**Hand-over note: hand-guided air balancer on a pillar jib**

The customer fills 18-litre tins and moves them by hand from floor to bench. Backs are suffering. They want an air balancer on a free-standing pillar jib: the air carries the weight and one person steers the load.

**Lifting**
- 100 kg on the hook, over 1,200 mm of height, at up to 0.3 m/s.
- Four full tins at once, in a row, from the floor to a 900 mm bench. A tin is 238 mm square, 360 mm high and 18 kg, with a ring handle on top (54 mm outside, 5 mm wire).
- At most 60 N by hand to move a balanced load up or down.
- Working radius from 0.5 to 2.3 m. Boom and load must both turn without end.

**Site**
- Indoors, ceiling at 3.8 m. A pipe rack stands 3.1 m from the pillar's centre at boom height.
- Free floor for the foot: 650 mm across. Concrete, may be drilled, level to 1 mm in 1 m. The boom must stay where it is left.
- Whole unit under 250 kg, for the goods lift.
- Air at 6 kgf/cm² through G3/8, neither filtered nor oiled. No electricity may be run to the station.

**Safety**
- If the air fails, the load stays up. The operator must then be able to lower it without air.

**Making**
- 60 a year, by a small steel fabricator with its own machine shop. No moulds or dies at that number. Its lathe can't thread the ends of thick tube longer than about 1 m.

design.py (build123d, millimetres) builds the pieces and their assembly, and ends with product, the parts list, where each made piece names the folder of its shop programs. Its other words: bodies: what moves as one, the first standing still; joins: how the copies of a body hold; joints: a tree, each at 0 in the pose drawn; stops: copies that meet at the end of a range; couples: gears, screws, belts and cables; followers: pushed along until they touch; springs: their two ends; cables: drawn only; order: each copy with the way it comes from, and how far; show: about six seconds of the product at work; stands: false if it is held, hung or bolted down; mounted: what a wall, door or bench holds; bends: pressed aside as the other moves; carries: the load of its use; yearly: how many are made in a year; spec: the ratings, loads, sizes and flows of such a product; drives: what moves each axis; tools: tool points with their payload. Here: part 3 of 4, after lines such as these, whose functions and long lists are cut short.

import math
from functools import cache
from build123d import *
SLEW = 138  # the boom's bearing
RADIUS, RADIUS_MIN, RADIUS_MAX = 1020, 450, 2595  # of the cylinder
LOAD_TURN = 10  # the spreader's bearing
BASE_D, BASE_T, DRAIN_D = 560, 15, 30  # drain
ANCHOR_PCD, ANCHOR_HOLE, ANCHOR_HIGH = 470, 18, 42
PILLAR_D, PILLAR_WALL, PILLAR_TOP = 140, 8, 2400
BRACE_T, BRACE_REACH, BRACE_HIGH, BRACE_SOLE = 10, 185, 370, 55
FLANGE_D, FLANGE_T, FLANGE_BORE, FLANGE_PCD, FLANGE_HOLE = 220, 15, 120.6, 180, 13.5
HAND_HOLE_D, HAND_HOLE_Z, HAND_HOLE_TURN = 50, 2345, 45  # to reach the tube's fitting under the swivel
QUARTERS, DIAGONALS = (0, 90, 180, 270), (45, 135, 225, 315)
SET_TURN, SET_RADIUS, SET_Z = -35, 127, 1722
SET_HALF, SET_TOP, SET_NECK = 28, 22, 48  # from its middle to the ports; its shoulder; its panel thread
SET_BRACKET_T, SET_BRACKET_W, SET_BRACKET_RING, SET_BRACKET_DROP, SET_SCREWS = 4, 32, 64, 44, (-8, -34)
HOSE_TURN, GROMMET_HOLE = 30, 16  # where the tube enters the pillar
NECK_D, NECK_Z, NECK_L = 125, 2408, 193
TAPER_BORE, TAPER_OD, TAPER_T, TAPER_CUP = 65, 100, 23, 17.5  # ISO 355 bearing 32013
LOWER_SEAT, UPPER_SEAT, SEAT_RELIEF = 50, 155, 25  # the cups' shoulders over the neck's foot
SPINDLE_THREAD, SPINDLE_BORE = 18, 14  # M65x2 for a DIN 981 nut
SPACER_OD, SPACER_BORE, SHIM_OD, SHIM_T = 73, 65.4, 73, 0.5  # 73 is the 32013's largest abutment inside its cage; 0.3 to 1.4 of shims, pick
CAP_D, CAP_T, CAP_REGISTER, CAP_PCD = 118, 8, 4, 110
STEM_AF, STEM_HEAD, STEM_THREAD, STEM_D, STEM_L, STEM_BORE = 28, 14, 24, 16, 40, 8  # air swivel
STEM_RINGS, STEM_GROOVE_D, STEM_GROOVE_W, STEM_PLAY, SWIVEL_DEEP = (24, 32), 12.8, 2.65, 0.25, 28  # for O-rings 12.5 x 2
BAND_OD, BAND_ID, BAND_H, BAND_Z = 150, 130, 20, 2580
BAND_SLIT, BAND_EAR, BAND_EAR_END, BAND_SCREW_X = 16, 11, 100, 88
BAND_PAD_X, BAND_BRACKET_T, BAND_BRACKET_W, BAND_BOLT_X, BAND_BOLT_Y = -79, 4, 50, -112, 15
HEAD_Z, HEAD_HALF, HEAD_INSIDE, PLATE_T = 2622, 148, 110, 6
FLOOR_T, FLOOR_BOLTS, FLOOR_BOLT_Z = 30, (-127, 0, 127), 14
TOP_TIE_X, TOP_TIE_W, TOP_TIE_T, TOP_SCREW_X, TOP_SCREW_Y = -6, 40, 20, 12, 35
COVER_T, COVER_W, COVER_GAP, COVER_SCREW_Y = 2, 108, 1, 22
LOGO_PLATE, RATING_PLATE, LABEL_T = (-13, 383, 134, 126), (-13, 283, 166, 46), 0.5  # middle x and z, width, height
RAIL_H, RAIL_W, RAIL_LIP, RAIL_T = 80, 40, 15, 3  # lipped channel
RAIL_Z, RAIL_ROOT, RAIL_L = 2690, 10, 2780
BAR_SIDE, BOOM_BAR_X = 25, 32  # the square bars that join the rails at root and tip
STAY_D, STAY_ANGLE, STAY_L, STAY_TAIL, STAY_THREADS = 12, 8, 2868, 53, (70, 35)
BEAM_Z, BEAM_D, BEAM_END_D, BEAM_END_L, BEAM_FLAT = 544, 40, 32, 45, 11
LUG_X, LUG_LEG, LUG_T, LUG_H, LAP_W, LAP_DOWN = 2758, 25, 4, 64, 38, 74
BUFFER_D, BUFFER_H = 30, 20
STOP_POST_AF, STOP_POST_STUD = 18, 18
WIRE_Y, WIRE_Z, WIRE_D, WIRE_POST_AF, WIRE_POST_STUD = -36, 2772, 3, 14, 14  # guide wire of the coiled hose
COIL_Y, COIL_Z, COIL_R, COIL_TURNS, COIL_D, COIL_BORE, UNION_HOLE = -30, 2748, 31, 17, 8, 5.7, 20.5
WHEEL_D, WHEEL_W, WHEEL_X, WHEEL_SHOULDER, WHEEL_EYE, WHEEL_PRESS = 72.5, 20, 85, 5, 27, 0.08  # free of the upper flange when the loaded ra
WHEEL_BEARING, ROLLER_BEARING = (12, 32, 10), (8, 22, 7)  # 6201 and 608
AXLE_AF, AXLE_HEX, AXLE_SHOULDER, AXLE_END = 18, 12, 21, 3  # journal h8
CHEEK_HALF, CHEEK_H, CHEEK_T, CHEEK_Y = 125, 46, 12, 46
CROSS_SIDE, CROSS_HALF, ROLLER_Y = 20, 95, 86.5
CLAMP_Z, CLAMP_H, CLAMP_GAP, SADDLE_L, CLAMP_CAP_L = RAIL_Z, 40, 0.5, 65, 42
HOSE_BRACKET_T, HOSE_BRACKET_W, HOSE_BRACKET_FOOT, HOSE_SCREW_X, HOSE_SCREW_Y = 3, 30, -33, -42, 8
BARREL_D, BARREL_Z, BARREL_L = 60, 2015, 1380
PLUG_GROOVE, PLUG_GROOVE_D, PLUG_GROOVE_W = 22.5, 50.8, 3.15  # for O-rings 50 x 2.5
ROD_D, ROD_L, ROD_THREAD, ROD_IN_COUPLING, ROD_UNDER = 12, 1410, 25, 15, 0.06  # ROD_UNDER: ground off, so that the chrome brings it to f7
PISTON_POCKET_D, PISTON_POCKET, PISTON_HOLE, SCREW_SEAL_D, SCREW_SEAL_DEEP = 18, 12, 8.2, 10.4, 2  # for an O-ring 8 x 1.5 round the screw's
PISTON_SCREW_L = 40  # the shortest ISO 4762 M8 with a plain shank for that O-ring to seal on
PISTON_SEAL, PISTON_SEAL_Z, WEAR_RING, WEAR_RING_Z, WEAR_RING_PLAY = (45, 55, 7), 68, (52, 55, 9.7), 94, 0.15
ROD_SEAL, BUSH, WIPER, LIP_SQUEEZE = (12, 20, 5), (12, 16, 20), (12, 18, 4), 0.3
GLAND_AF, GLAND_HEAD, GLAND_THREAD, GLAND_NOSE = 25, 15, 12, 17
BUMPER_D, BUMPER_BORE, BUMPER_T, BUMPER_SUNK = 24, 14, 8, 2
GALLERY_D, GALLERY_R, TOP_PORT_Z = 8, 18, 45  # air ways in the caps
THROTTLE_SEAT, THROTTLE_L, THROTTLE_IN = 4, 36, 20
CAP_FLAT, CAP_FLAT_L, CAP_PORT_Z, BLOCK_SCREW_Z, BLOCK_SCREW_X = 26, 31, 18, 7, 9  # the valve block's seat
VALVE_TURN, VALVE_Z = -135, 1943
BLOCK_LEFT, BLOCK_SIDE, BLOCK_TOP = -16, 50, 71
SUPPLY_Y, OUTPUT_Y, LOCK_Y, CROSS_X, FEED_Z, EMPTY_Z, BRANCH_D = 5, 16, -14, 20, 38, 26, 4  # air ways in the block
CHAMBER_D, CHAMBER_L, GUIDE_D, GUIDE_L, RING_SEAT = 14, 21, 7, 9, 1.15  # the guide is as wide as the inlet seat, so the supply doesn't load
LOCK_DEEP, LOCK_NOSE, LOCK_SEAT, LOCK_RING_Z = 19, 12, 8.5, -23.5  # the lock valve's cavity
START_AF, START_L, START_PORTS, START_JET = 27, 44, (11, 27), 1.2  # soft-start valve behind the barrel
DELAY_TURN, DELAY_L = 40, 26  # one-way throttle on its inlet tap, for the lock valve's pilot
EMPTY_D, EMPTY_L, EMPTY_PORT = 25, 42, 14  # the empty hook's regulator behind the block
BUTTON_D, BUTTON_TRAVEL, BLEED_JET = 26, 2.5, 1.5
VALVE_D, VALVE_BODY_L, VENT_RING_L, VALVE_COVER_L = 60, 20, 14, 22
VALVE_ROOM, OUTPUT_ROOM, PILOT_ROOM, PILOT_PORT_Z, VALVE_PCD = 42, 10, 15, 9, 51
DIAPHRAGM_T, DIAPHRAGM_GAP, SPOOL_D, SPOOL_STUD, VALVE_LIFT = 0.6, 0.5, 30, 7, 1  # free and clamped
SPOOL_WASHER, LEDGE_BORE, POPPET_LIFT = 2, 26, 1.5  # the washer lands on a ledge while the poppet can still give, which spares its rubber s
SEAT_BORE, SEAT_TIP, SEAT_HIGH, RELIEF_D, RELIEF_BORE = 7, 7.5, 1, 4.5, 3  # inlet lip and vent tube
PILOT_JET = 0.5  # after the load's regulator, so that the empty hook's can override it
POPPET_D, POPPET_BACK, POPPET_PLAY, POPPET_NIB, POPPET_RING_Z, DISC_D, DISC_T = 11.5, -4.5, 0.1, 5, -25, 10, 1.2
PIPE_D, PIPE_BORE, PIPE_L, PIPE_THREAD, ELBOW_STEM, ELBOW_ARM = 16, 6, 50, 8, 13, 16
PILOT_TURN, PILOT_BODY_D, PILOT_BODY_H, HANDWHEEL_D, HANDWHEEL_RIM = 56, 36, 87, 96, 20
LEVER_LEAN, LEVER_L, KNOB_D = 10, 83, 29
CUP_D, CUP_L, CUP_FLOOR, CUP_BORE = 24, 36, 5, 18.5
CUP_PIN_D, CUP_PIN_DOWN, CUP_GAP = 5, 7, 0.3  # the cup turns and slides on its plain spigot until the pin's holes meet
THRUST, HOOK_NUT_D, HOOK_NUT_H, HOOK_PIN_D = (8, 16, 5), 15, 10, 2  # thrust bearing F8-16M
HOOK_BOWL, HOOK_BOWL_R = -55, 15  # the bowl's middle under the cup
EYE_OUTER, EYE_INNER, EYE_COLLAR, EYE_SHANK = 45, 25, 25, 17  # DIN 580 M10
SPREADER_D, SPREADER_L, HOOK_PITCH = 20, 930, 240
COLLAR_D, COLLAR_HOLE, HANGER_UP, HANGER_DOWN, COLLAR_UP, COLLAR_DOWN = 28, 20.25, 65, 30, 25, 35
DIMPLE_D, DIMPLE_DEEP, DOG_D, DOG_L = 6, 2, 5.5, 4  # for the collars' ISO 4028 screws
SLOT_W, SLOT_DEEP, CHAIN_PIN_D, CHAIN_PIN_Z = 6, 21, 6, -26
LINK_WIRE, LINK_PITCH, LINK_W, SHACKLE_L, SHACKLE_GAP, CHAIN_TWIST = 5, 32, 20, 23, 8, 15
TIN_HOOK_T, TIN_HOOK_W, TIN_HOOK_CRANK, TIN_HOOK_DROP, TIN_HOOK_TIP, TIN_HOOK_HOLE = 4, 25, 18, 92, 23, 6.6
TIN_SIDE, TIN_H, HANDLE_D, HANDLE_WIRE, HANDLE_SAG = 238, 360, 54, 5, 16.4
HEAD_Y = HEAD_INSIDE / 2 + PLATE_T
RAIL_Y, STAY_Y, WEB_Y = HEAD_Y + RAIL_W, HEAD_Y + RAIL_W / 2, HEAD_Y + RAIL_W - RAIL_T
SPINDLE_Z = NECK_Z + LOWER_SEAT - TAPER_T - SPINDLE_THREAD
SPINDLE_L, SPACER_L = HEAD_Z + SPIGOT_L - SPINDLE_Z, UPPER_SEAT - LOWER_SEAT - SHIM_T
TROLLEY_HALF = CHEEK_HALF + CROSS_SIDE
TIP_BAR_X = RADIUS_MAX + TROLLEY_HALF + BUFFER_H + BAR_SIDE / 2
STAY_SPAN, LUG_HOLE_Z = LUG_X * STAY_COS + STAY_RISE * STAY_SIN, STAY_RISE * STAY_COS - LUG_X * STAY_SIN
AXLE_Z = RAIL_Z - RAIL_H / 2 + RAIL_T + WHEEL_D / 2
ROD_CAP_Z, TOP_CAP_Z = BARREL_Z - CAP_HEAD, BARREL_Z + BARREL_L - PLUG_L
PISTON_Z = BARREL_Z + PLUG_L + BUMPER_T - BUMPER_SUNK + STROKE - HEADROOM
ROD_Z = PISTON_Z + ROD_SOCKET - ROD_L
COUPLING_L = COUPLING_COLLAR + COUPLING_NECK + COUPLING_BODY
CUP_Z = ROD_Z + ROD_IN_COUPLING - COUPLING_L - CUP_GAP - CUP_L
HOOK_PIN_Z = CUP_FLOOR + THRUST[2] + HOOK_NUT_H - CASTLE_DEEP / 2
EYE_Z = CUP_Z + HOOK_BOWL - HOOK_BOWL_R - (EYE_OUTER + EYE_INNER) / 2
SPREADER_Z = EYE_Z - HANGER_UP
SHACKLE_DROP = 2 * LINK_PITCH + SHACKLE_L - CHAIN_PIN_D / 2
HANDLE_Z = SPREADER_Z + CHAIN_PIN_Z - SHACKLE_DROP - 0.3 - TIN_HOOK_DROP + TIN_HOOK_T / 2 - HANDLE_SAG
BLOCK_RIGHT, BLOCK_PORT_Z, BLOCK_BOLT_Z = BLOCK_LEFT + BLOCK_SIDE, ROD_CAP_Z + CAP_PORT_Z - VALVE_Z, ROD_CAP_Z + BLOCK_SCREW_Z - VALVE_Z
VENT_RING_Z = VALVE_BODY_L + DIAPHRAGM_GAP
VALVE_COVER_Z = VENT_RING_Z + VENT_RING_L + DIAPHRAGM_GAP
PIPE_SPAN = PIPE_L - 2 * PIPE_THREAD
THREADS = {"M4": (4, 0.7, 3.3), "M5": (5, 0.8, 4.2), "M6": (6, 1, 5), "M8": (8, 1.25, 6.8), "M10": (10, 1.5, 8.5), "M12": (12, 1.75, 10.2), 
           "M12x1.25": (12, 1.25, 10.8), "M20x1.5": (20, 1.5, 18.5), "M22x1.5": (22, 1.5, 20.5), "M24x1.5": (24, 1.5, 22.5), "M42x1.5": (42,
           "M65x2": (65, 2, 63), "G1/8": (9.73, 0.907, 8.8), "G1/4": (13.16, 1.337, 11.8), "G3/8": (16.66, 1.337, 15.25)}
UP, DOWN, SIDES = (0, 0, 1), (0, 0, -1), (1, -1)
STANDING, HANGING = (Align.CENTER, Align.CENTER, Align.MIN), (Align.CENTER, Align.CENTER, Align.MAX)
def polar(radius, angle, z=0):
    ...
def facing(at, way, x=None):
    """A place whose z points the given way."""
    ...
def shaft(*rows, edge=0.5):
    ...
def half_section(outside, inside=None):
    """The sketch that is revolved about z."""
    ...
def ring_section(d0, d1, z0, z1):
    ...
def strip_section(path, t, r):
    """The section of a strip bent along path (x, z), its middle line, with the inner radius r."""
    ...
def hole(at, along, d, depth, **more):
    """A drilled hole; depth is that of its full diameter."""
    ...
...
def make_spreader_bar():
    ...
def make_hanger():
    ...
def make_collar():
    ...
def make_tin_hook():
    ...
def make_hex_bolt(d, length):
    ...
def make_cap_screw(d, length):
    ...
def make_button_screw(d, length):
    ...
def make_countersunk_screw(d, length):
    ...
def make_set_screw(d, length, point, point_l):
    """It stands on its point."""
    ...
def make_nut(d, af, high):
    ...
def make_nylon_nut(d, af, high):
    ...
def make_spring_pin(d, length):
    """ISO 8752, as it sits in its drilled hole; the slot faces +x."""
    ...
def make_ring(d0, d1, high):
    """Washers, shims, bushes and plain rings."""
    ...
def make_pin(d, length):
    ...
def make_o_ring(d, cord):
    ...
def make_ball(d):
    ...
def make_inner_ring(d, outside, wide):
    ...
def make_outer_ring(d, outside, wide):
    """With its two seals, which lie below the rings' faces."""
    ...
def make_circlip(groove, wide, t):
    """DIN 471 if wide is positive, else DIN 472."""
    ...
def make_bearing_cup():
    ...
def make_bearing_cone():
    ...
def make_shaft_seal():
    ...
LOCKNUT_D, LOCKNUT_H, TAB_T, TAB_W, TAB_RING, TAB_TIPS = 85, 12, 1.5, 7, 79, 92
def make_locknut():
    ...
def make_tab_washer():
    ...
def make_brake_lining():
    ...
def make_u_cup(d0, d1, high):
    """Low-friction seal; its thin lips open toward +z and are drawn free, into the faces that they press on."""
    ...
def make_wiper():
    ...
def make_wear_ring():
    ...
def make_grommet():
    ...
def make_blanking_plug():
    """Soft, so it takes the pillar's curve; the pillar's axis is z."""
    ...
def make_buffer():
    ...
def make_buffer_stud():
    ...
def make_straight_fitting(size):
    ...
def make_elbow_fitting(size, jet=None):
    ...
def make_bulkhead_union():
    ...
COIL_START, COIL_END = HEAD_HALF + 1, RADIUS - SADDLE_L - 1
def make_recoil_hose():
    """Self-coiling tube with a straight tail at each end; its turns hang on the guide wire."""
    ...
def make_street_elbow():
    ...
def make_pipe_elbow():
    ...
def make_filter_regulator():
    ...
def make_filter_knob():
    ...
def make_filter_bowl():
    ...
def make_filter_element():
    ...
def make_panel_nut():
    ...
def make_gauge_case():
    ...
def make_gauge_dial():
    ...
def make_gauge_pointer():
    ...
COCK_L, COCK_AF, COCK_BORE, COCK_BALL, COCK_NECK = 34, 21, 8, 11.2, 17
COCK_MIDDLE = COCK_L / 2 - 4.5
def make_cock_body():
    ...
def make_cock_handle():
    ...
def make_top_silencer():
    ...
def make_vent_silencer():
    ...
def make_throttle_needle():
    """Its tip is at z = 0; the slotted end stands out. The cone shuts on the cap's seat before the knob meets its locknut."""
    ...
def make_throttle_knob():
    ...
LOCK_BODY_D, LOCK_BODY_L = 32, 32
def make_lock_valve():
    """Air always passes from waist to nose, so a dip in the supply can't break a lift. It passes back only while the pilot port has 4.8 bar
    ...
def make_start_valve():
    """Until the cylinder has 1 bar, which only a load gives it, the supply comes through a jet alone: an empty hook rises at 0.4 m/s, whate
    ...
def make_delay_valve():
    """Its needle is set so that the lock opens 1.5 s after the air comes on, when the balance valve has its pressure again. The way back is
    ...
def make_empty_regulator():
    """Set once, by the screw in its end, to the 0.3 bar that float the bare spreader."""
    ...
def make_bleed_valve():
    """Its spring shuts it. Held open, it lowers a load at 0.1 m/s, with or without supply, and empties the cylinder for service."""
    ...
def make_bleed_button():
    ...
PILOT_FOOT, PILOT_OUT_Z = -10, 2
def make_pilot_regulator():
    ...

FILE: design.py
def make_handwheel():
    rim, z = (HANDWHEEL_D - HANDWHEEL_RIM) / 2, PILOT_FOOT - 16
    with BuildPart() as wheel:
        with BuildSketch(Plane.XY.offset(z)):
            with PolarLocations(rim / 2, 3, 60):
                Rectangle(rim, 11)
        extrude(amount=4, both=True)
        revolve(half_section(shaft((26, z - 10, PILOT_FOOT - 2, 2, 2), (10, PILOT_FOOT - 2, PILOT_FOOT + 20))), Axis.Z)
        with Locations((0, 0, z)):
            Torus(rim, HANDWHEEL_RIM / 2)
    return wheel.part


TOGGLE_L, TOGGLE_PORT = 19, 10


def make_toggle_valve():
    """Shut, the handwheel's pressure stands in the pilot room. Open, it joins that room to the empty hook's regulator, which lets off all that is over its setting."""
    with BuildPart() as body:
        revolve(half_section(shaft((THREADS["G1/8"][0], -6, 0), (15, 0, TOGGLE_L)), [(3, -6), (3, 7), (0, 7), (0, TOGGLE_L)]), Axis.Z)
        add(make_nut(14, 17, 5))
        with Locations((0, 0, TOGGLE_L - 2)):
            Sphere(4.05, mode=Mode.SUBTRACT)
            Cone(2.6, 4.6, 3, align=STANDING, mode=Mode.SUBTRACT)
        add(drilled([hole((0, -7.5, TOGGLE_PORT), (0, 1, 0), 5, 5, flat=True)]), mode=Mode.SUBTRACT)
    return body.part


def make_toggle_lever():
    with BuildPart() as lever:
        Sphere(4)
        Cylinder(2, LEVER_L - 20, align=STANDING)
    return lever.part


def make_lever_knob():
    r = KNOB_D / 2
    with BuildPart() as knob:
        with BuildSketch(Plane.XZ):
            with BuildLine():
                side = Polyline((0, r), (0, -20), (2, -20), (2, -30), (3.5, -30), polar(r, -22)[:2])
                RadiusArc(side @ 1, (0, r), -r)
            make_face()
        revolve(axis=Axis.Z)
    return knob.part


# ---------------------------------------------------------------- Lifting gear
def make_thrust_washer():
    d0, d1, high = THRUST
    with BuildPart() as washer:
        revolve(ring_section(d0 + 0.2, d1, 0, 0.32 * high), Axis.Z)
        with Locations((0, 0, high / 2)):
            Torus((d0 + d1) / 4, 0.25 * high + 0.01, mode=Mode.SUBTRACT)
    return washer.part


def make_thrust_race():
    d0, d1, high = THRUST
    with BuildPart() as race:
        revolve(ring_section(d0, d1 - 0.2, 0.68 * high, high), Axis.Z)
        with Locations((0, 0, high / 2)):
            with PolarLocations((d0 + d1) / 4, 10):
                Sphere(0.25 * high)
    return race.part


# The forged hook, from its shank round the bowl to its tip: middle (x, z) from the bowl's centre, half depth, half thickness
HOOK_ROWS = [((0, 52), 6.5, 6.5), ((2, 43), 7, 6.5), ((10, 31), 7.5, 6.5), ((19.5, 17), 8.5, 6.5), (polar(24, 0)[:2], 9, 6.5), (polar(24, -30)[:2], 9, 6.5), (polar(24, -60)[:2], 9, 6.5), (polar(24, -90)[:2], 9, 6),
             (polar(23.2, -120)[:2], 8.2, 5.8), (polar(22.2, -150)[:2], 7.2, 5.5), (polar(21.2, 180)[:2], 6, 5), ((-23, 10), 4.5, 4), ((-27, 20), 2.5, 2.5)]


def make_hook():
    spine = [Vector(x, 0, z + HOOK_BOWL) for (x, z), _, _ in HOOK_ROWS]
    ways = [Vector(DOWN), *(b - a for a, b in zip(spine, spine[2:])), spine[-1] - spine[-2]]
    with BuildPart() as hook:
        for at, way, (_, deep, thick) in zip(spine, ways, HOOK_ROWS):
            with BuildSketch(Plane(origin=at, x_dir=(0, 1, 0), z_dir=way)):
                Ellipse(thick - 0.01, deep)
        loft()
        revolve(half_section(shaft((16, -5, -0.3, 1, 0.5), (THRUST[0], -0.3, HOOK_PIN_Z + 3))), Axis.Z)
        add(drilled([hole((0, 5, HOOK_PIN_Z), (0, -1, 0), HOOK_PIN_D, 10)]), mode=Mode.SUBTRACT)
    return hook.part


def make_hook_latch():
    with BuildPart() as latch:
        extrude(strip_section([(-6.9, -5.2), (-6.9, -10), (-13, -22), (-17.3, HOOK_BOWL + 7)], 0.8, 2), 4, both=True)
    return latch.part


def make_eye_bolt():
    wire = (EYE_OUTER - EYE_INNER) / 2
    with BuildPart() as bolt:
        revolve(half_section([(8, -EYE_SHANK), (10, 1 - EYE_SHANK), (10, 0), (EYE_COLLAR, 0), (EYE_COLLAR, 3.6), (0.56 * wire, 8)]), Axis.Z)
        with Locations(Location((0, 0, EYE_OUTER / 2), (0, 90, 0))):
            Torus((EYE_OUTER - wire) / 2, wire / 2)
    return bolt.part


@cache
def make_chain_link():
    r = (LINK_W - LINK_WIRE) / 2
    side = (LINK_PITCH + LINK_WIRE) / 2 - r
    with BuildPart() as link:
        with BuildLine(Plane.XZ):
            Line((r, 0), (r, side))
            ThreePointArc((r, side), (0, side + r), (-r, side))
            Line((-r, side), (-r, -side))
            ThreePointArc((-r, -side), (0, -side - r), (r, -side))
            Line((r, -side), (r, 0))
        with BuildSketch():
            with Locations((r, 0)):
                Circle(LINK_WIRE / 2)
        sweep()
    return link.part


@cache
def make_shackle():
    """Its pin's axis is x."""
    r, wire = (SHACKLE_GAP + LINK_WIRE) / 2, LINK_WIRE / 2
    crown = SHACKLE_L + wire - r
    with BuildPart() as shackle:
        with BuildLine(Plane.XZ):
            Line((r, 0), (r, crown))
            ThreePointArc((r, crown), (0, crown + r), (-r, crown))
            Line((-r, crown), (-r, 0))
        with BuildSketch():
            with Locations((r, 0)):
                Circle(wire - 0.05)
        sweep()
        with Locations(*[facing((s * r, 0, 0), RIGHT) for s in SIDES]):
            Cylinder(6.5, LINK_WIRE)
        add(drilled([hole((0, 0, 0), RIGHT, 6.1, 2 * r), hole((0, 0, 0), LEFT, 6, 2 * r)]), mode=Mode.SUBTRACT)
    return shackle.part


@cache
def make_tin_handle():
    with BuildPart() as handle:
        Torus((HANDLE_D - HANDLE_WIRE) / 2, HANDLE_WIRE / 2, rotation=(90, 0, 0))
    return handle.part


@cache
def make_tin():
    top = -HANDLE_D / 2
    with BuildPart() as tin:
        with BuildSketch(Plane.XY.offset(top)):
            RectangleRounded(TIN_SIDE - 3, TIN_SIDE - 3, 20)
        extrude(amount=-TIN_H)
        with BuildSketch(Plane.XY.offset(top + 3), Plane.XY.offset(top - TIN_H + 3)):  # the rolled seams
            RectangleRounded(TIN_SIDE, TIN_SIDE, 21.5)
            RectangleRounded(TIN_SIDE - 6, TIN_SIDE - 6, 18.5, mode=Mode.SUBTRACT)
        extrude(amount=-6)
        with Locations((75, -70, top)):  # the filler cap
            Cylinder(28, 12, align=STANDING)
        with Locations((0, 0, top)):  # the handle's cleat
            Box(12, 22, HANDLE_WIRE + 2.5, align=STANDING)
        Torus((HANDLE_D - HANDLE_WIRE) / 2, HANDLE_WIRE / 2 + 0.02, rotation=(90, 0, 0), mode=Mode.SUBTRACT)
    return tin.part


# ---------------------------------------------------------------- Places
FLIP, UPRIGHT, NEAR, FAR = Rot(180, 0, 0), Rot(90, 0, 0), (0, 1, 0), (0, -1, 0)
SITE, BOOM = Location(), Rot(0, 0, SLEW)
AIR_SET = Rot(0, 0, SET_TURN) * Pos(SET_RADIUS, 0, SET_Z)
COCK = AIR_SET * facing((0, -SET_HALF, 0), FAR, LEFT)
GAUGE = AIR_SET * facing((SET_HALF, 0, 0), RIGHT, NEAR)
INLET, OUTLET = COCK * Pos(0, 0, COCK_L), AIR_SET * facing((0, SET_HALF, 0), NEAR, LEFT)
GROMMET = facing(polar(PILLAR_D / 2, SET_TURN + HOSE_TURN, SET_Z), polar(1, SET_TURN + HOSE_TURN))
HAND_HOLE = Rot(0, 0, HAND_HOLE_TURN) * Pos(0, 0, HAND_HOLE_Z)
STEM = Pos(0, 0, NECK_Z - CAP_T)
SWIVEL_IN, SWIVEL_OUT = STEM * Pos(0, 0, -STEM_HEAD) * FLIP, BOOM * Pos(0, 0, SPINDLE_Z + SPINDLE_L)
BEARING_SEATS = [Pos(0, 0, NECK_Z + UPPER_SEAT), Pos(0, 0, NECK_Z + LOWER_SEAT) * FLIP]
HEAD, BAND = BOOM * Pos(0, 0, HEAD_Z), BOOM * Pos(0, 0, BAND_Z)
RAILS = [BOOM * Pos(RAIL_MIDDLE, 0, RAIL_Z) * side * Pos(0, RAIL_Y, 0) * Rot(0, 0, -90) for side in (SITE, FLIP)]
STAYS = [HEAD * Pos(0, s * STAY_Y, BEAM_Z) * Rot(0, STAY_ANGLE, 0) for s in SIDES]
BUFFERS = [BOOM * facing((RADIUS_MIN - TROLLEY_HALF - BUFFER_H, 0, RAIL_Z), RIGHT), BOOM * facing((TIP_BAR_X - BAR_SIDE / 2, 0, RAIL_Z), LEFT)]
TROLLEY = BOOM * Pos(RADIUS, 0, 0)
CLAMP = TROLLEY * Pos(0, 0, CLAMP_Z)
UNIONS = [BOOM * facing((HEAD_HALF, COIL_Y, COIL_Z), RIGHT, NEAR), TROLLEY * facing((-SADDLE_L, COIL_Y, COIL_Z), LEFT, NEAR)]
CORNERS = [(e, s) for s in SIDES for e in SIDES]
AXLES = [TROLLEY * facing((e * WHEEL_X, s * (CHEEK_Y + CHEEK_T), AXLE_Z), (0, s, 0), RIGHT) for e, s in CORNERS]
ROLLERS_AT = [TROLLEY * Pos(e * (CHEEK_HALF + CROSS_SIDE / 2), s * ROLLER_Y, RAIL_Z + CROSS_SIDE / 2 + 1) for e, s in CORNERS]
FOOT = TROLLEY * Rot(0, 0, VALVE_TURN)
BARREL, ROD_CAP, TOP_CAP = TROLLEY * Pos(0, 0, BARREL_Z), FOOT * Pos(0, 0, ROD_CAP_Z), TROLLEY * Pos(0, 0, TOP_CAP_Z)
BLOCK = FOOT * Pos(0, CAP_FLAT + BLOCK_HALF, VALVE_Z)
START = BLOCK * Pos(0, SUPPLY_Y, BLOCK_TOP)
BLOCK_IN = START * Pos(0, 0, START_L)
THROTTLE, BLEED = TOP_CAP * facing((-BARREL_D / 2, 0, TOP_PORT_Z), LEFT, NEAR), BLOCK * facing((BLOCK_LEFT, LOCK_Y, BLOCK_PORT_Z), LEFT, NEAR)
LOCK = BLOCK * facing((BLOCK_RIGHT, LOCK_Y, 0), RIGHT, DOWN)
EMPTY, SENSE = BLOCK * facing((0, BLOCK_HALF, EMPTY_Z), NEAR, LEFT), BLOCK * facing((CROSS_X, BLOCK_HALF, 0), NEAR, RIGHT)
FEED = BLOCK * facing((BLOCK_RIGHT, SUPPLY_Y, FEED_Z), RIGHT, UP)
RISER = BLOCK * Pos(BLOCK_RIGHT + ELBOW_STEM, SUPPLY_Y, FEED_Z + ELBOW_ARM - PIPE_THREAD)
KNEE = RISER * Pos(0, 0, PIPE_L - PIPE_THREAD + ELBOW_ARM) * Rot(0, 0, PILOT_TURN)
PILOT = KNEE * Pos(ELBOW_ARM + PIPE_SPAN + PILOT_BODY_D / 2 + 2, 0, 0)
VALVE = BLOCK * facing((BLOCK_LEFT, 0, 0), LEFT, FAR)
VALVE_IN = VALVE * facing((0, VALVE_D / 2, VALVE_COVER_Z + PILOT_PORT_Z), NEAR, LEFT)
TOGGLE = VALVE * facing((0, -VALVE_D / 2, VALVE_COVER_Z + PILOT_PORT_Z), FAR, DOWN)
LEVER = TOGGLE * Pos(0, 0, TOGGLE_L - 2) * Rot(0, LEVER_LEAN, 0)
PILOT_PORTS = [PILOT * facing((0, PILOT_BODY_D / 2 + 2, PILOT_OUT_Z), NEAR, RIGHT), LOCK * facing((0, LOCK_BODY_D / 2, 21), NEAR, RIGHT),
               START * facing((0, START_AF / 2, START_PORTS[0]), NEAR, RIGHT), EMPTY * facing((EMPTY_D / 2, 0, EMPTY_PORT), RIGHT, NEAR), TOGGLE * facing((0, -7.5, TOGGLE_PORT), FAR, RIGHT)]
DELAY = START * facing((0, START_AF / 2, START_PORTS[1]), NEAR, RIGHT) * Rot(0, 0, DELAY_TURN)
TOOL = TROLLEY * Rot(0, 0, LOAD_TURN - SLEW)
PISTON, CUP, SPREADER = TOOL * Pos(0, 0, PISTON_Z), TOOL * Pos(0, 0, CUP_Z), TOOL * Pos(0, 0, SPREADER_Z)
COUPLING, COLLARS = CUP * Pos(0, 0, CUP_L + CUP_GAP), [SPREADER * Pos(x, 0, 0) for x in HOOK_PLACES]
LINKS = [Pos(0, 0, CHAIN_PIN_Z + CHAIN_PIN_D / 2 - (k + 0.5) * LINK_PITCH) * Rot(0, 0, 90 + k * (CHAIN_TWIST - 90)) for k in range(2)]
SHACKLE = Pos(0, 0, CHAIN_PIN_Z - SHACKLE_DROP) * Rot(0, 0, 2 * CHAIN_TWIST - 90)
TINS = [collar * Pos(0, 0, HANDLE_Z - SPREADER_Z) for collar in COLLARS]


def over(place, holes, lift=0):
    """The places of the screws in these holes, lift above their mouths."""
    return [place * facing(Vector(*h["at"]) - Vector(*h["along"]) * lift, -Vector(*h["along"])) for h in holes]


FLANGE_BOLTS = [Pos(polar(FLANGE_PCD / 2, a, PILLAR_TOP + FLANGE_T)) for a in DIAGONALS]
PLATE_BOLTS = over(HEAD, FLOOR_HOLES[:6], PLATE_T)
TIE_BOLTS = [HEAD * facing((x, s * HEAD_Y, z), (0, s, 0)) for x, z in TIES for s in SIDES]

RAIL_BOLTS = over(BOOM * Pos(BOOM_BAR_X, 0, RAIL_Z), BOOM_BAR_HOLES[:2], RAIL_T)
COVER_SCREWS = over(HEAD, cover_screw_holes(1) + cover_screw_holes(-1), -1)
BARREL_SCREWS = over(BARREL, BARREL_HOLES)
STAY_NUTS = [stay * facing((x, 0, 0), way) for stay in STAYS for x, way in ((STAY_SPAN + LUG_T, RIGHT), (-BEAM_FLAT, LEFT))]
SPOOL_ENDS = [VALVE * Pos(0, 0, VALVE_BODY_L) * FLIP, VALVE * Pos(0, 0, VALVE_COVER_Z)]
M8_WASHER, M10_WASHER, M12_WASHER, M16_WASHER = (8.4, 16, 1.6), (10.5, 20, 2), (13, 24, 2.5), (17, 30, 3)
M8_NUT, M8_THIN_NUT, M12_NUT, M12_THIN_NUT, M16_NUT = (8, 13, 6.8), (8, 13, 4), (12, 18, 10.8), (12, 18, 6), (16, 24, 14.8)

if __name__ == "__main__":
    assembly = Compound(children=[
        SITE * make_base_plate(),  # Base plate-1
        Pos(0, 0, BASE_T) * make_pillar(),  # Pillar-1
        *[Rot(0, 0, a) * Pos(PILLAR_D / 2, BRACE_T / 2, BASE_T) * UPRIGHT * make_foot_brace() for a in QUARTERS],  # Foot brace
        *[Rot(0, 0, a) * Pos(PILLAR_D / 2, BRACE_T / 2, PILLAR_TOP) * UPRIGHT * make_flange_rib() for a in QUARTERS],  # Flange rib
        *[Pos(0, 0, PILLAR_TOP + z) * make_flange() for z in (0, FLANGE_T)],  # Flange
        *[Pos(at) * make_pin(16, ANCHOR_HIGH) for at in ANCHORS],  # Anchor
        *[Pos(at) * Pos(0, 0, BASE_T) * make_ring(*M16_WASHER) for at in ANCHORS],  # Anchor washer
        *[Pos(at) * Pos(0, 0, BASE_T + M16_WASHER[2]) * make_nut(*M16_NUT) for at in ANCHORS],  # Anchor nut
        *[at * FLIP * Pos(0, 0, FLANGE_T + M12_WASHER[2]) * make_hex_bolt(12, 50) for at in FLANGE_BOLTS],  # Flange bolt
        *[at * side * Pos(0, 0, FLANGE_T) * make_ring(*M12_WASHER) for side in (SITE, FLIP) for at in FLANGE_BOLTS],  # Flange washer
        *[at * Pos(0, 0, FLANGE_T + M12_WASHER[2]) * make_nut(*M12_NUT) for at in FLANGE_BOLTS],  # Flange nut
        GROMMET * make_grommet(),  # Grommet-1
        HAND_HOLE * make_blanking_plug(),  # Hand hole plug-1
        AIR_SET * make_regulator_bracket(),  # Regulator bracket-1
        *[at * make_cap_screw(6, 12) for at in over(Pos(0, 0, BASE_T), PILLAR_HOLES[:2], SET_BRACKET_T)],  # Bracket screw
        AIR_SET * make_filter_regulator(),  # Filter regulator-1
        AIR_SET * make_filter_knob(),  # Filter knob-1
        AIR_SET * Pos(0, 0, -42) * make_filter_bowl(),  # Filter bowl-1
        AIR_SET * Pos(0, 0, -42) * make_filter_element(),  # Filter element-1
        AIR_SET * Pos(0, 0, SET_TOP + SET_BRACKET_T) * make_panel_nut(),  # Panel nut-1
        GAUGE * make_gauge_case(),  # Gauge-1
        GAUGE * make_gauge_dial(),  # Gauge dial-1
        GAUGE * make_gauge_pointer(),  # Gauge pointer-1
        COCK * make_cock_body(),  # Cock-1
        COCK * facing((0, 0, COCK_MIDDLE), RIGHT, UP) * make_cock_handle(),  # Cock handle-1
        *[at * make_elbow_fitting("G3/8") for at in (INLET, OUTLET)],  # Hose elbow
        *[at * make_straight_fitting("G3/8") for at in (SWIVEL_IN, SWIVEL_OUT, BLOCK_IN)],  # Hose fitting
        Pos(0, 0, NECK_Z) * make_neck(),  # Neck-1
        *[at * make_bearing_cup() for at in BEARING_SEATS],  # Bearing cup
        *[at * make_bearing_cone() for at in BEARING_SEATS],  # Bearing cone
        Pos(0, 0, NECK_Z + NECK_L - 1) * FLIP * make_shaft_seal(),  # Shaft seal-1
        BOOM * Pos(0, 0, SPINDLE_Z) * make_spindle(),  # Spindle-1
        *[HEAD * Pos(x, y, FLOOR_T) * make_cap_screw(12, 45) for x, y in SPINDLE_CIRCLE],  # Spindle bolt
        Pos(0, 0, NECK_Z + LOWER_SEAT + SHIM_T) * make_bearing_spacer(),  # Bearing spacer-1
        Pos(0, 0, NECK_Z + LOWER_SEAT) * make_ring(TAPER_BORE + 0.1, SHIM_OD, SHIM_T),  # Bearing shim-1
        BOOM * Pos(0, 0, SPINDLE_Z + SPINDLE_THREAD - TAB_T) * make_tab_washer(),  # Tab washer-1
        BOOM * Pos(0, 0, SPINDLE_Z + SPINDLE_THREAD - TAB_T - LOCKNUT_H) * make_locknut(),  # Locknut-1
        STEM * make_neck_cap(),  # Neck cap-1
        *[at * make_cap_screw(4, 16) for at in over(STEM, NECK_CAP_HOLES)],  # Neck cap screw
        STEM * make_swivel_stem(),  # Swivel stem-1
        *[STEM * Pos(0, 0, z + STEM_GROOVE_W / 2) * make_o_ring(12.5, 2) for z in STEM_RINGS],  # Swivel O-ring
        BAND * make_brake_band(),  # Brake band-1
        BAND * make_brake_lining(),  # Brake lining-1
        BAND * facing((BAND_SCREW_X, BAND_EAR_Y, BAND_H / 2), NEAR) * make_hex_bolt(8, 50),  # Brake bolt-1
        BAND * facing((BAND_SCREW_X, -BAND_EAR_Y, BAND_H / 2), FAR) * make_nylon_nut(*M8_NUT),  # Brake nut-1
        HEAD * make_brake_bracket(),  # Brake bracket-1
        *[at * make_hex_bolt(6, 12) for at in over(BAND, BAND_HOLES[1:], BAND_BRACKET_T)],  # Band screw
        *[at * make_hex_bolt(8, 16) for at in over(HEAD, FLOOR_HOLES[-2:], BAND_BRACKET_T)],  # Brake bracket bolt
        HEAD * make_head_floor(),  # Head floor-1
        *[HEAD * Pos(0, y, 0) * UPRIGHT * make_side_plate() for y in (HEAD_Y, PLATE_T - HEAD_Y)],  # Side plate
        *[at * make_hex_bolt(12, 20) for at in PLATE_BOLTS],  # Plate bolt
        *[HEAD * Pos(x, HEAD_INSIDE / 2, z) * UPRIGHT * make_tie_bar() for x, z in TIES[:2]],  # Tie bar
        HEAD * Pos(TOP_TIE_X, 0, TOP_TIE_Z) * make_top_tie(),  # Top tie-1
        *[at * make_ring(10.5, 30, 2.5) for at in TIE_BOLTS[:4]],  # Tie washer
        *[at * make_ring(*M10_WASHER) for at in TIE_BOLTS[4:]],  # Top tie washer
        *[at * Pos(0, 0, 2.5 if k < 4 else M10_WASHER[2]) * make_hex_bolt(10, 25) for k, at in enumerate(TIE_BOLTS)],  # Tie bolt
        HEAD * make_front_cover(),  # Front cover-1
        HEAD * make_back_cover(),  # Back cover-1
        *[at * make_button_screw(5, 10) for at in COVER_SCREWS],  # Cover screw
        HEAD * facing((LOGO_PLATE[0], HEAD_Y, LOGO_PLATE[1]), NEAR, RIGHT) * make_logo_plate(),  # Logo plate-1
        HEAD * facing((RATING_PLATE[0], HEAD_Y, RATING_PLATE[1]), NEAR, RIGHT) * make_rating_plate(),  # Rating plate-1
        BOOM * Pos(BOOM_BAR_X, 0, RAIL_Z) * make_boom_bar(),  # Boom bar-1
        HEAD * Pos(0, 0, BEAM_Z) * Rot(0, STAY_ANGLE, 0) * facing((0, 0, 0), NEAR, LEFT) * make_stay_beam(),  # Stay beam-1
        *[at * make_rail() for at in RAILS],  # Rail
        *[at * make_ring(*M12_WASHER) for at in RAIL_BOLTS],  # Rail washer
        *[at * Pos(0, 0, M12_WASHER[2]) * make_hex_bolt(12, 25) for at in RAIL_BOLTS],  # Rail bolt
        *[BOOM * Pos(LUG_X, s * STAY_Y, RAIL_Z + RAIL_H / 2) * Rot(0, STAY_ANGLE, 0) * Rot(0, 0, -90) * make_stay_lug() for s in SIDES],  # Stay lug
        *[BOOM * Pos(LUG_X, y, RAIL_Z + RAIL_H / 2) * UPRIGHT * make_lug_plate() for y in (RAIL_Y + PLATE_T, -RAIL_Y)],  # Lug plate
        *[at * facing((STAY_L - STAY_TAIL, 0, 0), LEFT) * make_stay() for at in STAYS],  # Stay
        *[at * make_ring(*M12_WASHER) for at in STAY_NUTS],  # Stay washer
        *[at * Pos(0, 0, M12_WASHER[2]) * make_nut(*M12_NUT) for at in STAY_NUTS[1::2]],  # Stay nut
        *[at * Pos(0, 0, M12_WASHER[2]) * make_nylon_nut(*M12_NUT) for at in STAY_NUTS[::2]],  # Stay tip nut
        *[at * Pos(0, 0, M12_WASHER[2] + M12_NUT[2]) * make_nut(*M12_NUT) for at in STAY_NUTS[1::2]],  # Stay locknut
        BOOM * Pos(TIP_BAR_X, 0, RAIL_Z) * make_tip_bar(),  # Tip bar-1
        *[at * make_button_screw(10, 25) for at in over(BOOM * Pos(TIP_BAR_X, 0, RAIL_Z), TIP_BAR_HOLES[:2], RAIL_T + PLATE_T)],  # Tip screw
        BOOM * facing((BOOM_BAR_X + BAR_SIDE / 2, 0, RAIL_Z), RIGHT) * make_stop_post(),  # Stop post-1
        *[at * make_buffer_stud() for at in BUFFERS],  # Buffer stud
        *[at * Pos(0, 0, 2) * make_buffer() for at in BUFFERS],  # Buffer
        *[BOOM * Pos(x, WIRE_Y, RAIL_Z + BAR_SIDE / 2) * make_wire_post() for x in (BOOM_BAR_X, TIP_BAR_X)],  # Wire post
        *[at * make_bulkhead_union() for at in UNIONS],  # Bulkhead union
        *[at * FLIP * Pos(0, 0, t) * make_nut(20, 24, 3) for at, t in zip(UNIONS, (COVER_T, HOSE_BRACKET_T))],  # Union nut
        BOOM * facing((COIL_START, COIL_Y, COIL_Z), RIGHT, NEAR) * make_recoil_hose(),  # Recoil hose-1
        CLAMP * make_saddle(),  # Saddle-1
        CLAMP * make_clamp_cap(),  # Clamp cap-1
        *[at * make_cap_screw(6, 55) for at in over(CLAMP, CLAMP_CAP_HOLES)],  # Clamp screw
        *[TROLLEY * Pos(0, y, RAIL_Z) * UPRIGHT * make_trolley_cheek() for y in (CHEEK_Y + CHEEK_T, -CHEEK_Y)],  # Trolley cheek
        *[at * make_hex_bolt(8, 25) for at in over(CLAMP, SADDLE_HOLES[4:12], CHEEK_T)],  # Saddle bolt
        *[TROLLEY * Pos(e * (CHEEK_HALF + CROSS_SIDE / 2), 0, RAIL_Z) * make_cross_bar() for e in SIDES],  # Cross bar
        *[TROLLEY * facing((e * TROLLEY_HALF, s * (CHEEK_Y + CHEEK_T / 2), RAIL_Z), (e, 0, 0)) * make_cap_screw(6, 30) for e, s in CORNERS],  # Cross bar screw
        *[at * make_axle() for at in AXLES],  # Axle
        *[at * Pos(0, 0, AXLE_SHOULDER - WHEEL_SHOULDER) * make_wheel() for at in AXLES],  # Wheel
        *[at * Pos(0, 0, AXLE_SHOULDER) * make_inner_ring(*WHEEL_BEARING) for at in AXLES],  # Wheel inner ring
        *[at * Pos(0, 0, AXLE_SHOULDER) * make_outer_ring(*WHEEL_BEARING) for at in AXLES],  # Wheel outer ring
        *[at * Pos(0, 0, AXLE_CLIP_Z) * make_circlip(AXLE_GROOVE[0], 1.7, 1) for at in AXLES],  # Axle circlip
        *[at * Pos(0, 0, AXLE_CLIP_Z) * make_circlip(WHEEL_GROOVE[0], -3.2, 1.2) for at in AXLES],  # Wheel circlip
        *[at * FLIP * make_ring(8, 14, 1) for at in ROLLERS_AT],  # Roller shim
        *[at * make_inner_ring(*ROLLER_BEARING) for at in ROLLERS_AT],  # Roller inner ring
        *[at * make_outer_ring(*ROLLER_BEARING) for at in ROLLERS_AT],  # Roller outer ring
        *[at * Pos(0, 0, ROLLER_BEARING[2]) * make_cap_screw(8, 20) for at in ROLLERS_AT],  # Roller screw
        CLAMP * Pos(0, COIL_Y, CLAMP_H / 2) * make_hose_bracket(),  # Hose bracket-1
        *[at * make_cap_screw(5, 12) for at in over(CLAMP, SADDLE_HOLES[12:], HOSE_BRACKET_T)],  # Hose bracket screw
        BARREL * make_barrel(),  # Barrel-1
        ROD_CAP * make_rod_cap(),  # Rod cap-1
        TOP_CAP * make_top_cap(),  # Top cap-1
        *[at * make_countersunk_screw(4, 10) for at in BARREL_SCREWS],  # Barrel screw
        *[BARREL * Pos(0, 0, z) * make_o_ring(50, 2.5) for z in (PLUG_GROOVE, BARREL_L - PLUG_GROOVE)],  # Cap O-ring
        *[at * make_bumper() for at in (ROD_CAP * Pos(0, 0, CAP_L - BUMPER_SUNK), TOP_CAP * Pos(0, 0, BUMPER_SUNK) * FLIP)],  # Bumper
        ROD_CAP * Pos(0, 0, BUSH_Z) * make_ring(BUSH[0] + 0.04, *BUSH[1:]),  # Rod bush-1
        ROD_CAP * Pos(0, 0, GLAND_NOSE) * make_u_cup(*ROD_SEAL),  # Rod seal-1
        ROD_CAP * make_gland(),  # Gland-1
        ROD_CAP * Pos(0, 0, -GLAND_HEAD) * make_wiper(),  # Wiper-1
        TOP_CAP * facing((0, BARREL_D / 2, TOP_PORT_Z), NEAR) * make_top_silencer(),  # Top silencer-1
        THROTTLE * Pos(0, 0, -THROTTLE_IN) * make_throttle_needle(),  # Throttle needle-1
        THROTTLE * make_nut(*M8_THIN_NUT),  # Throttle nut-1
        THROTTLE * Pos(0, 0, THROTTLE_L - THROTTLE_IN - 10) * make_throttle_knob(),  # Throttle knob-1
        BLOCK * make_valve_block(),  # Valve block-1
        *[BLOCK * facing((s * BLOCK_SCREW_X, BLOCK_HALF, BLOCK_BOLT_Z), NEAR) * make_cap_screw(5, 60) for s in SIDES],  # Block screw
        *[at * make_o_ring(GALLERY_D, 1.5) for at in (BLOCK * facing((0, RING_SEAT / 2 - BLOCK_HALF, BLOCK_PORT_Z), FAR), VALVE * Pos(-OUTPUT_Y, 0, -RING_SEAT / 2))],  # Port O-ring
        VALVE * Pos(0, 0, -RING_SEAT / 2) * make_o_ring(CHAMBER_D, 1.5),  # Chamber O-ring-1
        BLOCK * Pos(0, LOCK_Y, BLOCK_TOP - PLUG_BALL / 2 - 0.5) * make_ball(PLUG_BALL),  # Plug ball-1
        LOCK * make_lock_valve(),  # Lock valve-1
        LOCK * Pos(0, 0, LOCK_RING_Z) * make_o_ring(9.5, 1.5),  # Lock O-ring-1
        BLEED * make_bleed_valve(),  # Bleed valve-1
        BLEED * make_bleed_button(),  # Bleed button-1
        START * make_start_valve(),  # Start valve-1
        DELAY * make_delay_valve(),  # Delay valve-1
        SENSE * make_straight_fitting("G1/8"),  # Sensing fitting-1
        EMPTY * make_empty_regulator(),  # Empty regulator-1
        FEED * make_street_elbow(),  # Street elbow-1
        *[at * make_feed_pipe() for at in (RISER, KNEE * facing((ELBOW_ARM - PIPE_THREAD, 0, 0), RIGHT))],  # Feed pipe
        KNEE * make_pipe_elbow(),  # Pipe elbow-1
        PILOT * make_pilot_regulator(),  # Pilot regulator-1
        PILOT * make_handwheel(),  # Handwheel-1
        *[at * make_straight_fitting("M5") for at in PILOT_PORTS],  # Pilot fitting
        VALVE * make_valve_body(),  # Valve body-1
        *[VALVE * Pos(0, 0, z - (DIAPHRAGM_GAP + DIAPHRAGM_T) / 2) * make_diaphragm() for z in (VENT_RING_Z, VALVE_COVER_Z)],  # Diaphragm
        VALVE * Pos(0, 0, VENT_RING_Z) * make_vent_ring(),  # Vent ring-1
        VALVE * Pos(0, 0, VENT_RING_Z) * make_diaphragm_piston(),  # Diaphragm piston-1
        *[at * make_ring(8.4, SPOOL_D, SPOOL_WASHER) for at in SPOOL_ENDS],  # Diaphragm washer
        *[at * Pos(0, 0, SPOOL_WASHER) * make_nut(*M8_THIN_NUT) for at in SPOOL_ENDS],  # Diaphragm nut
        VALVE * make_poppet(),  # Poppet-1
        VALVE * Pos(0, 0, -SEAT_HIGH - DISC_T) * make_poppet_disc(),  # Poppet disc-1
        VALVE * Pos(0, 0, POPPET_RING_Z) * make_o_ring(POPPET_GROOVE[0], 1.5),  # Poppet O-ring-1
        VALVE * Pos(0, 0, -CHAMBER_L) * make_bias_spring(),  # Bias spring-1
        VALVE * Pos(0, 0, VALVE_COVER_Z) * make_valve_cover(),  # Valve cover-1
        *[VALVE * Pos(x, y, VALVE_COVER_Z + VALVE_COVER_L) * make_cap_screw(4, 65) for x, y in VALVE_SCREWS],  # Valve screw
        VALVE * facing((0, VALVE_D / 2, VENT_RING_Z + VENT_RING_L / 2), NEAR, RIGHT) * make_vent_silencer(),  # Vent silencer-1
        VALVE_IN * make_elbow_fitting("G1/8", PILOT_JET),  # Pilot elbow-1
        TOGGLE * make_toggle_valve(),  # Toggle valve-1
        LEVER * make_toggle_lever(),  # Toggle lever-1
        LEVER * Pos(0, 0, LEVER_L) * make_lever_knob(),  # Lever knob-1
        PISTON * make_piston(),  # Piston-1
        PISTON * Pos(0, 0, PISTON_GROOVES[0][2]) * FLIP * make_u_cup(*PISTON_SEAL),  # Piston seal-1
        PISTON * Pos(0, 0, WEAR_RING_Z) * make_wear_ring(),  # Wear ring-1
        PISTON * make_piston_sleeve(),  # Piston sleeve-1
        PISTON * Pos(0, 0, PISTON_SEAT - SCREW_SEAL_DEEP / 2) * make_o_ring(8, 1.5),  # Screw O-ring-1
        PISTON * Pos(0, 0, PISTON_SEAT) * make_ring(*M8_WASHER),  # Piston washer-1
        PISTON * Pos(0, 0, PISTON_SEAT + M8_WASHER[2]) * make_cap_screw(8, PISTON_SCREW_L),  # Piston screw-1
        TOOL * Pos(0, 0, ROD_Z) * make_piston_rod(),  # Piston rod-1
        COUPLING * Pos(0, 0, COUPLING_L) * make_nut(*M12_THIN_NUT),  # Rod nut-1
        COUPLING * make_coupling(),  # Coupling-1
        COUPLING * facing((ROD_D / 2, 0, COUPLING_SCREW_Z), RIGHT) * make_set_screw(4, 8, 1.9, 0.9),  # Coupling screw-1
        CUP * make_swivel_cup(),  # Swivel cup-1
        CUP * Pos(0, 0, CUP_FLOOR) * make_thrust_washer(),  # Thrust washer-1
        CUP * Pos(0, 0, CUP_FLOOR) * make_thrust_race(),  # Thrust race-1
        CUP * make_hook(),  # Hook-1
        CUP * make_hook_latch(),  # Hook latch-1
        CUP * Pos(0, 0, CUP_FLOOR + THRUST[2]) * make_hook_nut(),  # Hook nut-1
        CUP * facing((0, -8, HOOK_PIN_Z), NEAR, UP) * make_spring_pin(HOOK_PIN_D, 16),  # Hook pin-1

        CUP * facing((0, -CUP_D / 2, CUP_L - CUP_PIN_DOWN), NEAR, RIGHT) * make_spring_pin(CUP_PIN_D, CUP_D),  # Cup pin-1
        TOOL * Pos(0, 0, EYE_Z) * make_eye_bolt(),  # Eye bolt-1
        SPREADER * make_hanger(),  # Hanger-1
        SPREADER * Rot(0, 90, 0) * make_spreader_bar(),  # Spreader bar-1
        SPREADER * facing((0, -COLLAR_D / 2, 0), NEAR, RIGHT) * make_spring_pin(CHAIN_PIN_D, COLLAR_D),  # Hanger pin-1
        *[at * make_collar() for at in COLLARS],  # Collar
        *[at * Pos(0, 0, SPREADER_D / 2 - DIMPLE_DEEP - 0.3 * (DIMPLE_D - DOG_D)) * make_set_screw(8, 20, DOG_D, DOG_L) for at in COLLARS],  # Collar screw
        *[at * facing((-COLLAR_D / 2, 0, CHAIN_PIN_Z), RIGHT, DOWN) * make_spring_pin(CHAIN_PIN_D, COLLAR_D) for at in COLLARS],  # Chain pin
        *[at * LINKS[0] * make_chain_link() for at in COLLARS],  # Upper link
        *[at * LINKS[1] * make_chain_link() for at in COLLARS],  # Lower link
        *[at * SHACKLE * make_shackle() for at in COLLARS],  # Shackle
        *[at * SHACKLE * facing((SHACKLE_GAP / 2 + LINK_WIRE, 0, 0), RIGHT) * make_cap_screw(6, 20) for at in COLLARS],  # Shackle pin
        *[at * SHACKLE * Pos(0, 0, (6 - TIN_HOOK_HOLE) / 2) * make_tin_hook() for at in COLLARS],  # Tin hook
        *[at * make_tin_handle() for at in TINS],  # Tin handle
        *[at * make_tin() for at in TINS],  # Tin
    ])


# ---------------------------------------------------------------- Product
def spot(place, *at):
    return [round(v, 3) for v in (place * Pos(*at)).position]


def way(place, along):
    return [round(v, 6) for v in (place * Pos(along)).position - place.position]


def copies(name, *numbers):
    """One number: so many copies; several: those copies."""
    return [f"{name}-{k}" for k in (numbers if len(numbers) > 1 else range(1, numbers[0] + 1))]


def ones(*names):
    return [f"{name}-1" for name in names]


def thread(size, start, end, male=True):
    ends = [[0, 0, at] if isinstance(at, (int, float)) else list(at) for at in (start, end)]
    return {"male": male, "d": THREADS[size][0], "pitch": THREADS[size][1], "from": ends[0], "to": ends[1]}


def port(size, start, end):
    return thread(size, start, end, male=False)


def taps(*holes):
    return [{"male": False, "d": h["tap"], "pitch": h["pitch"], "from": h["at"], "to": [a + b * h["tap_depth"] for a, b in zip(h["at"], h["along"])]} for h in holes]


def unit(name, material, finish, grams, *threads, **more):
    return {"bought": name, "material": material, "finish": finish, "grams": grams, **({"threads": list(threads)} if threads else {}), **more}


def put(what, place=SITE, along=UP, travel=60, **more):
    return {"put": [what] if isinstance(what, str) else list(what), "from": way(place, along), "travel": travel, **more}


def each(name, places, travel=40, first=1):
    """Screws, washers and nuts, each along its own axis."""
    return [put(f"{name}-{k}", place, UP, travel) for k, place in enumerate(places, first)]


def group(name, first, *steps):
    return {"group": name, "steps": [{"put": [first] if isinstance(first, str) else first}, *steps]}


def run(body, place, *points):
    """Points of a hose, each with its direction."""
    return [[body, spot(place, *at), way(place, Vector(along).normalized())] for at, along in points]


BLUE, ORANGE, ZINC, YELLOW_ZINC, BRIGHT, BLACK = "#2f80c8 paint", "#ee9a2c paint", "zinc steel", "yellow zinc", "aluminium", "black plastic"
S235, S355, SHEET, C45, FREE_CUTTING = "mild steel S235", "structural steel S355", "steel DC01", "steel C45", "free-cutting steel 11SMnPb30"
CHROMOLY, ALLOY, BRASS, STAINLESS, NBR = "alloy steel 42CrMo4", "aluminium 6061-T6", "brass C360", "stainless steel 304", "rubber NBR"
MADE = {
    "Base plate": (S235, BLUE), "Pillar": (S355, BLUE), "Foot brace": (S235, BLUE), "Flange rib": (S235, BLUE), "Flange": (S355, BLUE), "Regulator bracket": (S235, "black paint"),
    "Neck": (S355, BLUE), "Spindle": (CHROMOLY, BLUE), "Bearing spacer": (S235, "steel"), "Neck cap": (S235, ZINC), "Swivel stem": (BRASS, "brass"),
    "Brake band": (S355, YELLOW_ZINC), "Brake bracket": (S235, YELLOW_ZINC), "Head floor": (S355, BLUE), "Side plate": (S235, BLUE), "Tie bar": (S235, ZINC), "Top tie": (S235, ZINC),
    "Front cover": (SHEET, BLUE), "Back cover": (SHEET, BLUE), "Logo plate": ("aluminium 5052-H32", BRIGHT), "Rating plate": ("aluminium 5052-H32", BRIGHT),
    "Boom bar": (C45, ZINC), "Stay beam": (C45, ZINC), "Rail": (S235, ORANGE), "Stay lug": (S355, ORANGE), "Lug plate": (S355, ORANGE), "Stay": (S355, ORANGE), "Tip bar": (S235, ZINC),
    "Stop post": (FREE_CUTTING, ZINC), "Wire post": (FREE_CUTTING, ZINC), "Saddle": (ALLOY, ORANGE), "Clamp cap": (ALLOY, ORANGE), "Trolley cheek": (S235, ORANGE), "Cross bar": (S235, ORANGE),
    "Axle": (C45, ZINC), "Wheel": ("acetal (POM)", "white plastic"), "Hose bracket": (S235, ZINC),
    "Barrel": (STAINLESS, "stainless steel"), "Rod cap": (ALLOY, BRIGHT), "Top cap": (ALLOY, BRIGHT), "Gland": (BRASS, "brass"), "Bumper": (NBR, "black rubber"), "Piston": (ALLOY, BRIGHT), "Piston rod": (CHROMOLY, "chrome"),
    "Valve block": (ALLOY, BRIGHT), "Valve body": (ALLOY, BRIGHT), "Vent ring": (ALLOY, BRIGHT), "Valve cover": (ALLOY, BRIGHT), "Diaphragm": (NBR, "black rubber"), "Diaphragm piston": (ALLOY, BRIGHT),
    "Poppet": (BRASS, "brass"), "Bias spring": (STAINLESS, "stainless steel"), "Feed pipe": (FREE_CUTTING, "nickel"),
    "Coupling": (C45, ZINC), "Swivel cup": (C45, ZINC), "Hook nut": (C45, "steel"), "Hanger": (STAINLESS, "stainless steel"), "Spreader bar": (C45, "chrome"), "Collar": (STAINLESS, "stainless steel"),
    "Tin hook": (S235, "blackened steel"), "Piston sleeve": (CHROMOLY, ZINC), "Poppet disc": (NBR, "black rubber")}
MADE_THREADS = {
    "Neck cap": taps(NECK_CAP_PORT), "Swivel stem": [thread("M24x1.5", 0, CAP_T + CAP_REGISTER + 3)], "Boom bar": taps(*BOOM_BAR_HOLES), "Tip bar": taps(*TIP_BAR_HOLES),
    "Stop post": [thread("M10", 0, -STOP_POST_STUD)], "Wire post": [thread("M8", 0, -WIRE_POST_STUD)], "Trolley cheek": taps(*CHEEK_HOLES[:2]), "Axle": [thread("M10", 0, -CHEEK_T)],
    "Rod cap": [port("M22x1.5", 0, GLAND_THREAD + 2.5)], "Gland": [thread("M22x1.5", 0, GLAND_THREAD)], "Piston rod": [thread("M12x1.25", 0, ROD_THREAD)],
    "Coupling": taps(COUPLING_SOCKET), "Feed pipe": [thread("G1/4", PIPE_THREAD, 0), thread("G1/4", PIPE_L - PIPE_THREAD, PIPE_L)]}
STANDARD = {
    "Anchor washer": "ISO7089 M16", "Anchor nut": "ISO4032 M16", "Flange bolt": "ISO4017 M12x50", "Flange washer": "ISO7089 M12", "Flange nut": "ISO4032 M12", "Bracket screw": "ISO4762 M6x12",
    "Spindle bolt": "ISO4762 M12x45", "Neck cap screw": "ISO4762 M4x16", "Swivel O-ring": "ORING 12.5x2", "Brake bolt": "ISO4017 M8x50", "Brake nut": "ISO7040 M8", "Band screw": "ISO4017 M6x12", "Brake bracket bolt": "ISO4017 M8x16",
    "Plate bolt": "ISO4017 M12x20", "Top tie washer": "ISO7089 M10", "Tie bolt": "ISO4017 M10x25", "Cover screw": "ISO7380 M5x10", "Rail washer": "ISO7089 M12", "Rail bolt": "ISO4017 M12x25",
    "Stay washer": "ISO7089 M12", "Stay nut": "ISO4032 M12", "Stay tip nut": "ISO7040 M12", "Stay locknut": "ISO4032 M12", "Tip screw": "ISO7380 M10x25", "Clamp screw": "ISO4762 M6x55", "Saddle bolt": "ISO4017 M8x25",
    "Cross bar screw": "ISO4762 M6x30", "Wheel inner ring": "BEARING 6201", "Wheel outer ring": "BEARING 6201", "Roller inner ring": "BEARING 608", "Roller outer ring": "BEARING 608",
    "Roller screw": "ISO4762 M8x20", "Hose bracket screw": "ISO4762 M5x12", "Barrel screw": "ISO10642 M4x10", "Cap O-ring": "ORING 50x2.5", "Throttle nut": "ISO4035 M8", "Block screw": "ISO4762 M5x60",
    "Port O-ring": "ORING 8x1.5", "Chamber O-ring": "ORING 14x1.5", "Plug ball": "BALL 8", "Diaphragm nut": "ISO4035 M8", "Valve screw": "ISO4762 M4x65", "Piston screw": f"ISO4762 M8x{PISTON_SCREW_L}",
    "Lock O-ring": "ORING 9.5x1.5", "Poppet O-ring": "ORING 4.5x1.5", "Screw O-ring": "ORING 8x1.5", "Piston washer": "ISO7089 M8", "Rod nut": "ISO4035 M12x1.25", "Shackle pin": "ISO4762 M6x20"}
FINISHES = {"Tip screw": ORANGE, "Cover screw": BLUE, "Tie bolt": YELLOW_ZINC, "Brake bolt": YELLOW_ZINC, "Band screw": YELLOW_ZINC, "Brake bracket bolt": YELLOW_ZINC,
            "Barrel screw": ZINC, "Valve screw": ZINC, "Block screw": ZINC, "Rod nut": ZINC, "Shackle pin": ZINC}
FILTER, GAUGE_NAME, COCK_NAME = "filter-regulator G3/8, 10 bar, 5 micron", "pressure gauge 63 mm, 0 to 10 bar, G1/4 back entry", "mini ball valve G3/8 that vents its outlet when shut, 10 bar"
TAPER_NAME, BUFFER_NAME, THRUST_NAME = "taper roller bearing 32013, 65 x 100 x 23", "rubber buffer 30 x 20, stud M8", "thrust ball bearing F8-16M, 8 x 16 x 5"
BLEED_NAME, PILOT_NAME, TOGGLE_NAME = f"push-button bleed valve G1/8, spring return, {BLEED_JET} mm orifice, 10 bar", "precision pressure regulator G1/4, relieving, 0 to 8 bar", "two-way toggle valve G1/8 to M5, detented, 10 bar"
HOOK_NAME, CHAIN_NAME, TIN_NAME = "forged shank hook M8 with latch and split-pin hole, 250 kg", "chain leg 5 mm, two links and shackle, 160 kg", "18 litre tin"
UNITS = {
    "Anchor": unit("wedge anchor M16, its part above the floor", "steel", ZINC, 66, thread("M16", ANCHOR_HIGH, 0)),  # its nut draws against the wedge in the concrete, which isn't drawn
    "Grommet": unit("rubber grommet for a 16 mm hole, 8 mm wall", "rubber", "black rubber", 2),
    "Hand hole plug": unit("rubber blanking plug for a 50 mm hole, 8 mm wall", "rubber", "black rubber", 20),
    "Filter regulator": unit(FILTER, "aluminium", "#27332f paint", 380, *(port("G3/8", (0, s * SET_HALF, 0), (0, s * (SET_HALF - 11), 0)) for s in SIDES),
                             port("G1/4", (SET_HALF, 0, 0), (SET_HALF - 14, 0, 0)), thread("M48x1.5", SET_TOP, 42), port("M10", 50, 30), port("M42x1.5", -42, -36), port("M12", -36, -26)),
    "Filter knob": unit(FILTER, "ABS", "#27332f plastic", 40, thread("M10", 50, 36)), "Filter bowl": unit(FILTER, "PC", "#b8a080 plastic", 45, thread("M42x1.5", 0, 5)),
    "Filter element": unit(FILTER, "sintered bronze", "bronze", 40, thread("M12", 6, 14)),
    "Panel nut": unit("panel nut M48x1.5", "acetal (POM)", "#27332f plastic", 12, port("M48x1.5", 0, 9)),
    "Gauge": unit(GAUGE_NAME, "ABS", BLACK, 105, thread("G1/4", 0, -11)), "Gauge dial": unit(GAUGE_NAME, "aluminium", "white paint", 3), "Gauge pointer": unit(GAUGE_NAME, "aluminium", "black paint", 0.2),
    "Cock": unit(COCK_NAME, "brass", "brass", 65, thread("G3/8", 0, -9), port("G3/8", COCK_L, COCK_L - 10)), "Cock handle": unit(COCK_NAME, "brass", BLACK, 10),
    "Hose elbow": unit("compact tube elbow G3/8 for 10 mm tube, 10 bar", "brass", BLACK, 36, thread("G3/8", 0, -8)),
    "Hose fitting": unit("compact tube connector G3/8 for 10 mm tube, 10 bar", "brass", "nickel", 28, thread("G3/8", 0, -8)),
    "Pilot fitting": unit("miniature tube connector M5 for 4 mm tube, 10 bar", "brass", "nickel", 4, thread("M5", 0, -4)),
    "Sensing fitting": unit("tube connector G1/8 for 4 mm tube, 10 bar", "brass", "nickel", 11, thread("G1/8", 0, -6)),
    "Pilot elbow": unit(f"brass restrictor elbow G1/8 for 4 mm tube, {PILOT_JET} mm orifice, 10 bar", "brass", "brass", 14, thread("G1/8", 0, -6)),
    "Bearing cup": unit(TAPER_NAME, "bearing steel 100Cr6", "steel", 190), "Bearing cone": unit(TAPER_NAME, "bearing steel 100Cr6", "steel", 440),
    "Shaft seal": unit("rotary shaft seal 80 x 100 x 10, type A, nbr", NBR, "black rubber", 38), "Bearing shim": unit("precision shim ring 65 x 73 x 0.5", "steel", "steel", 3.4),
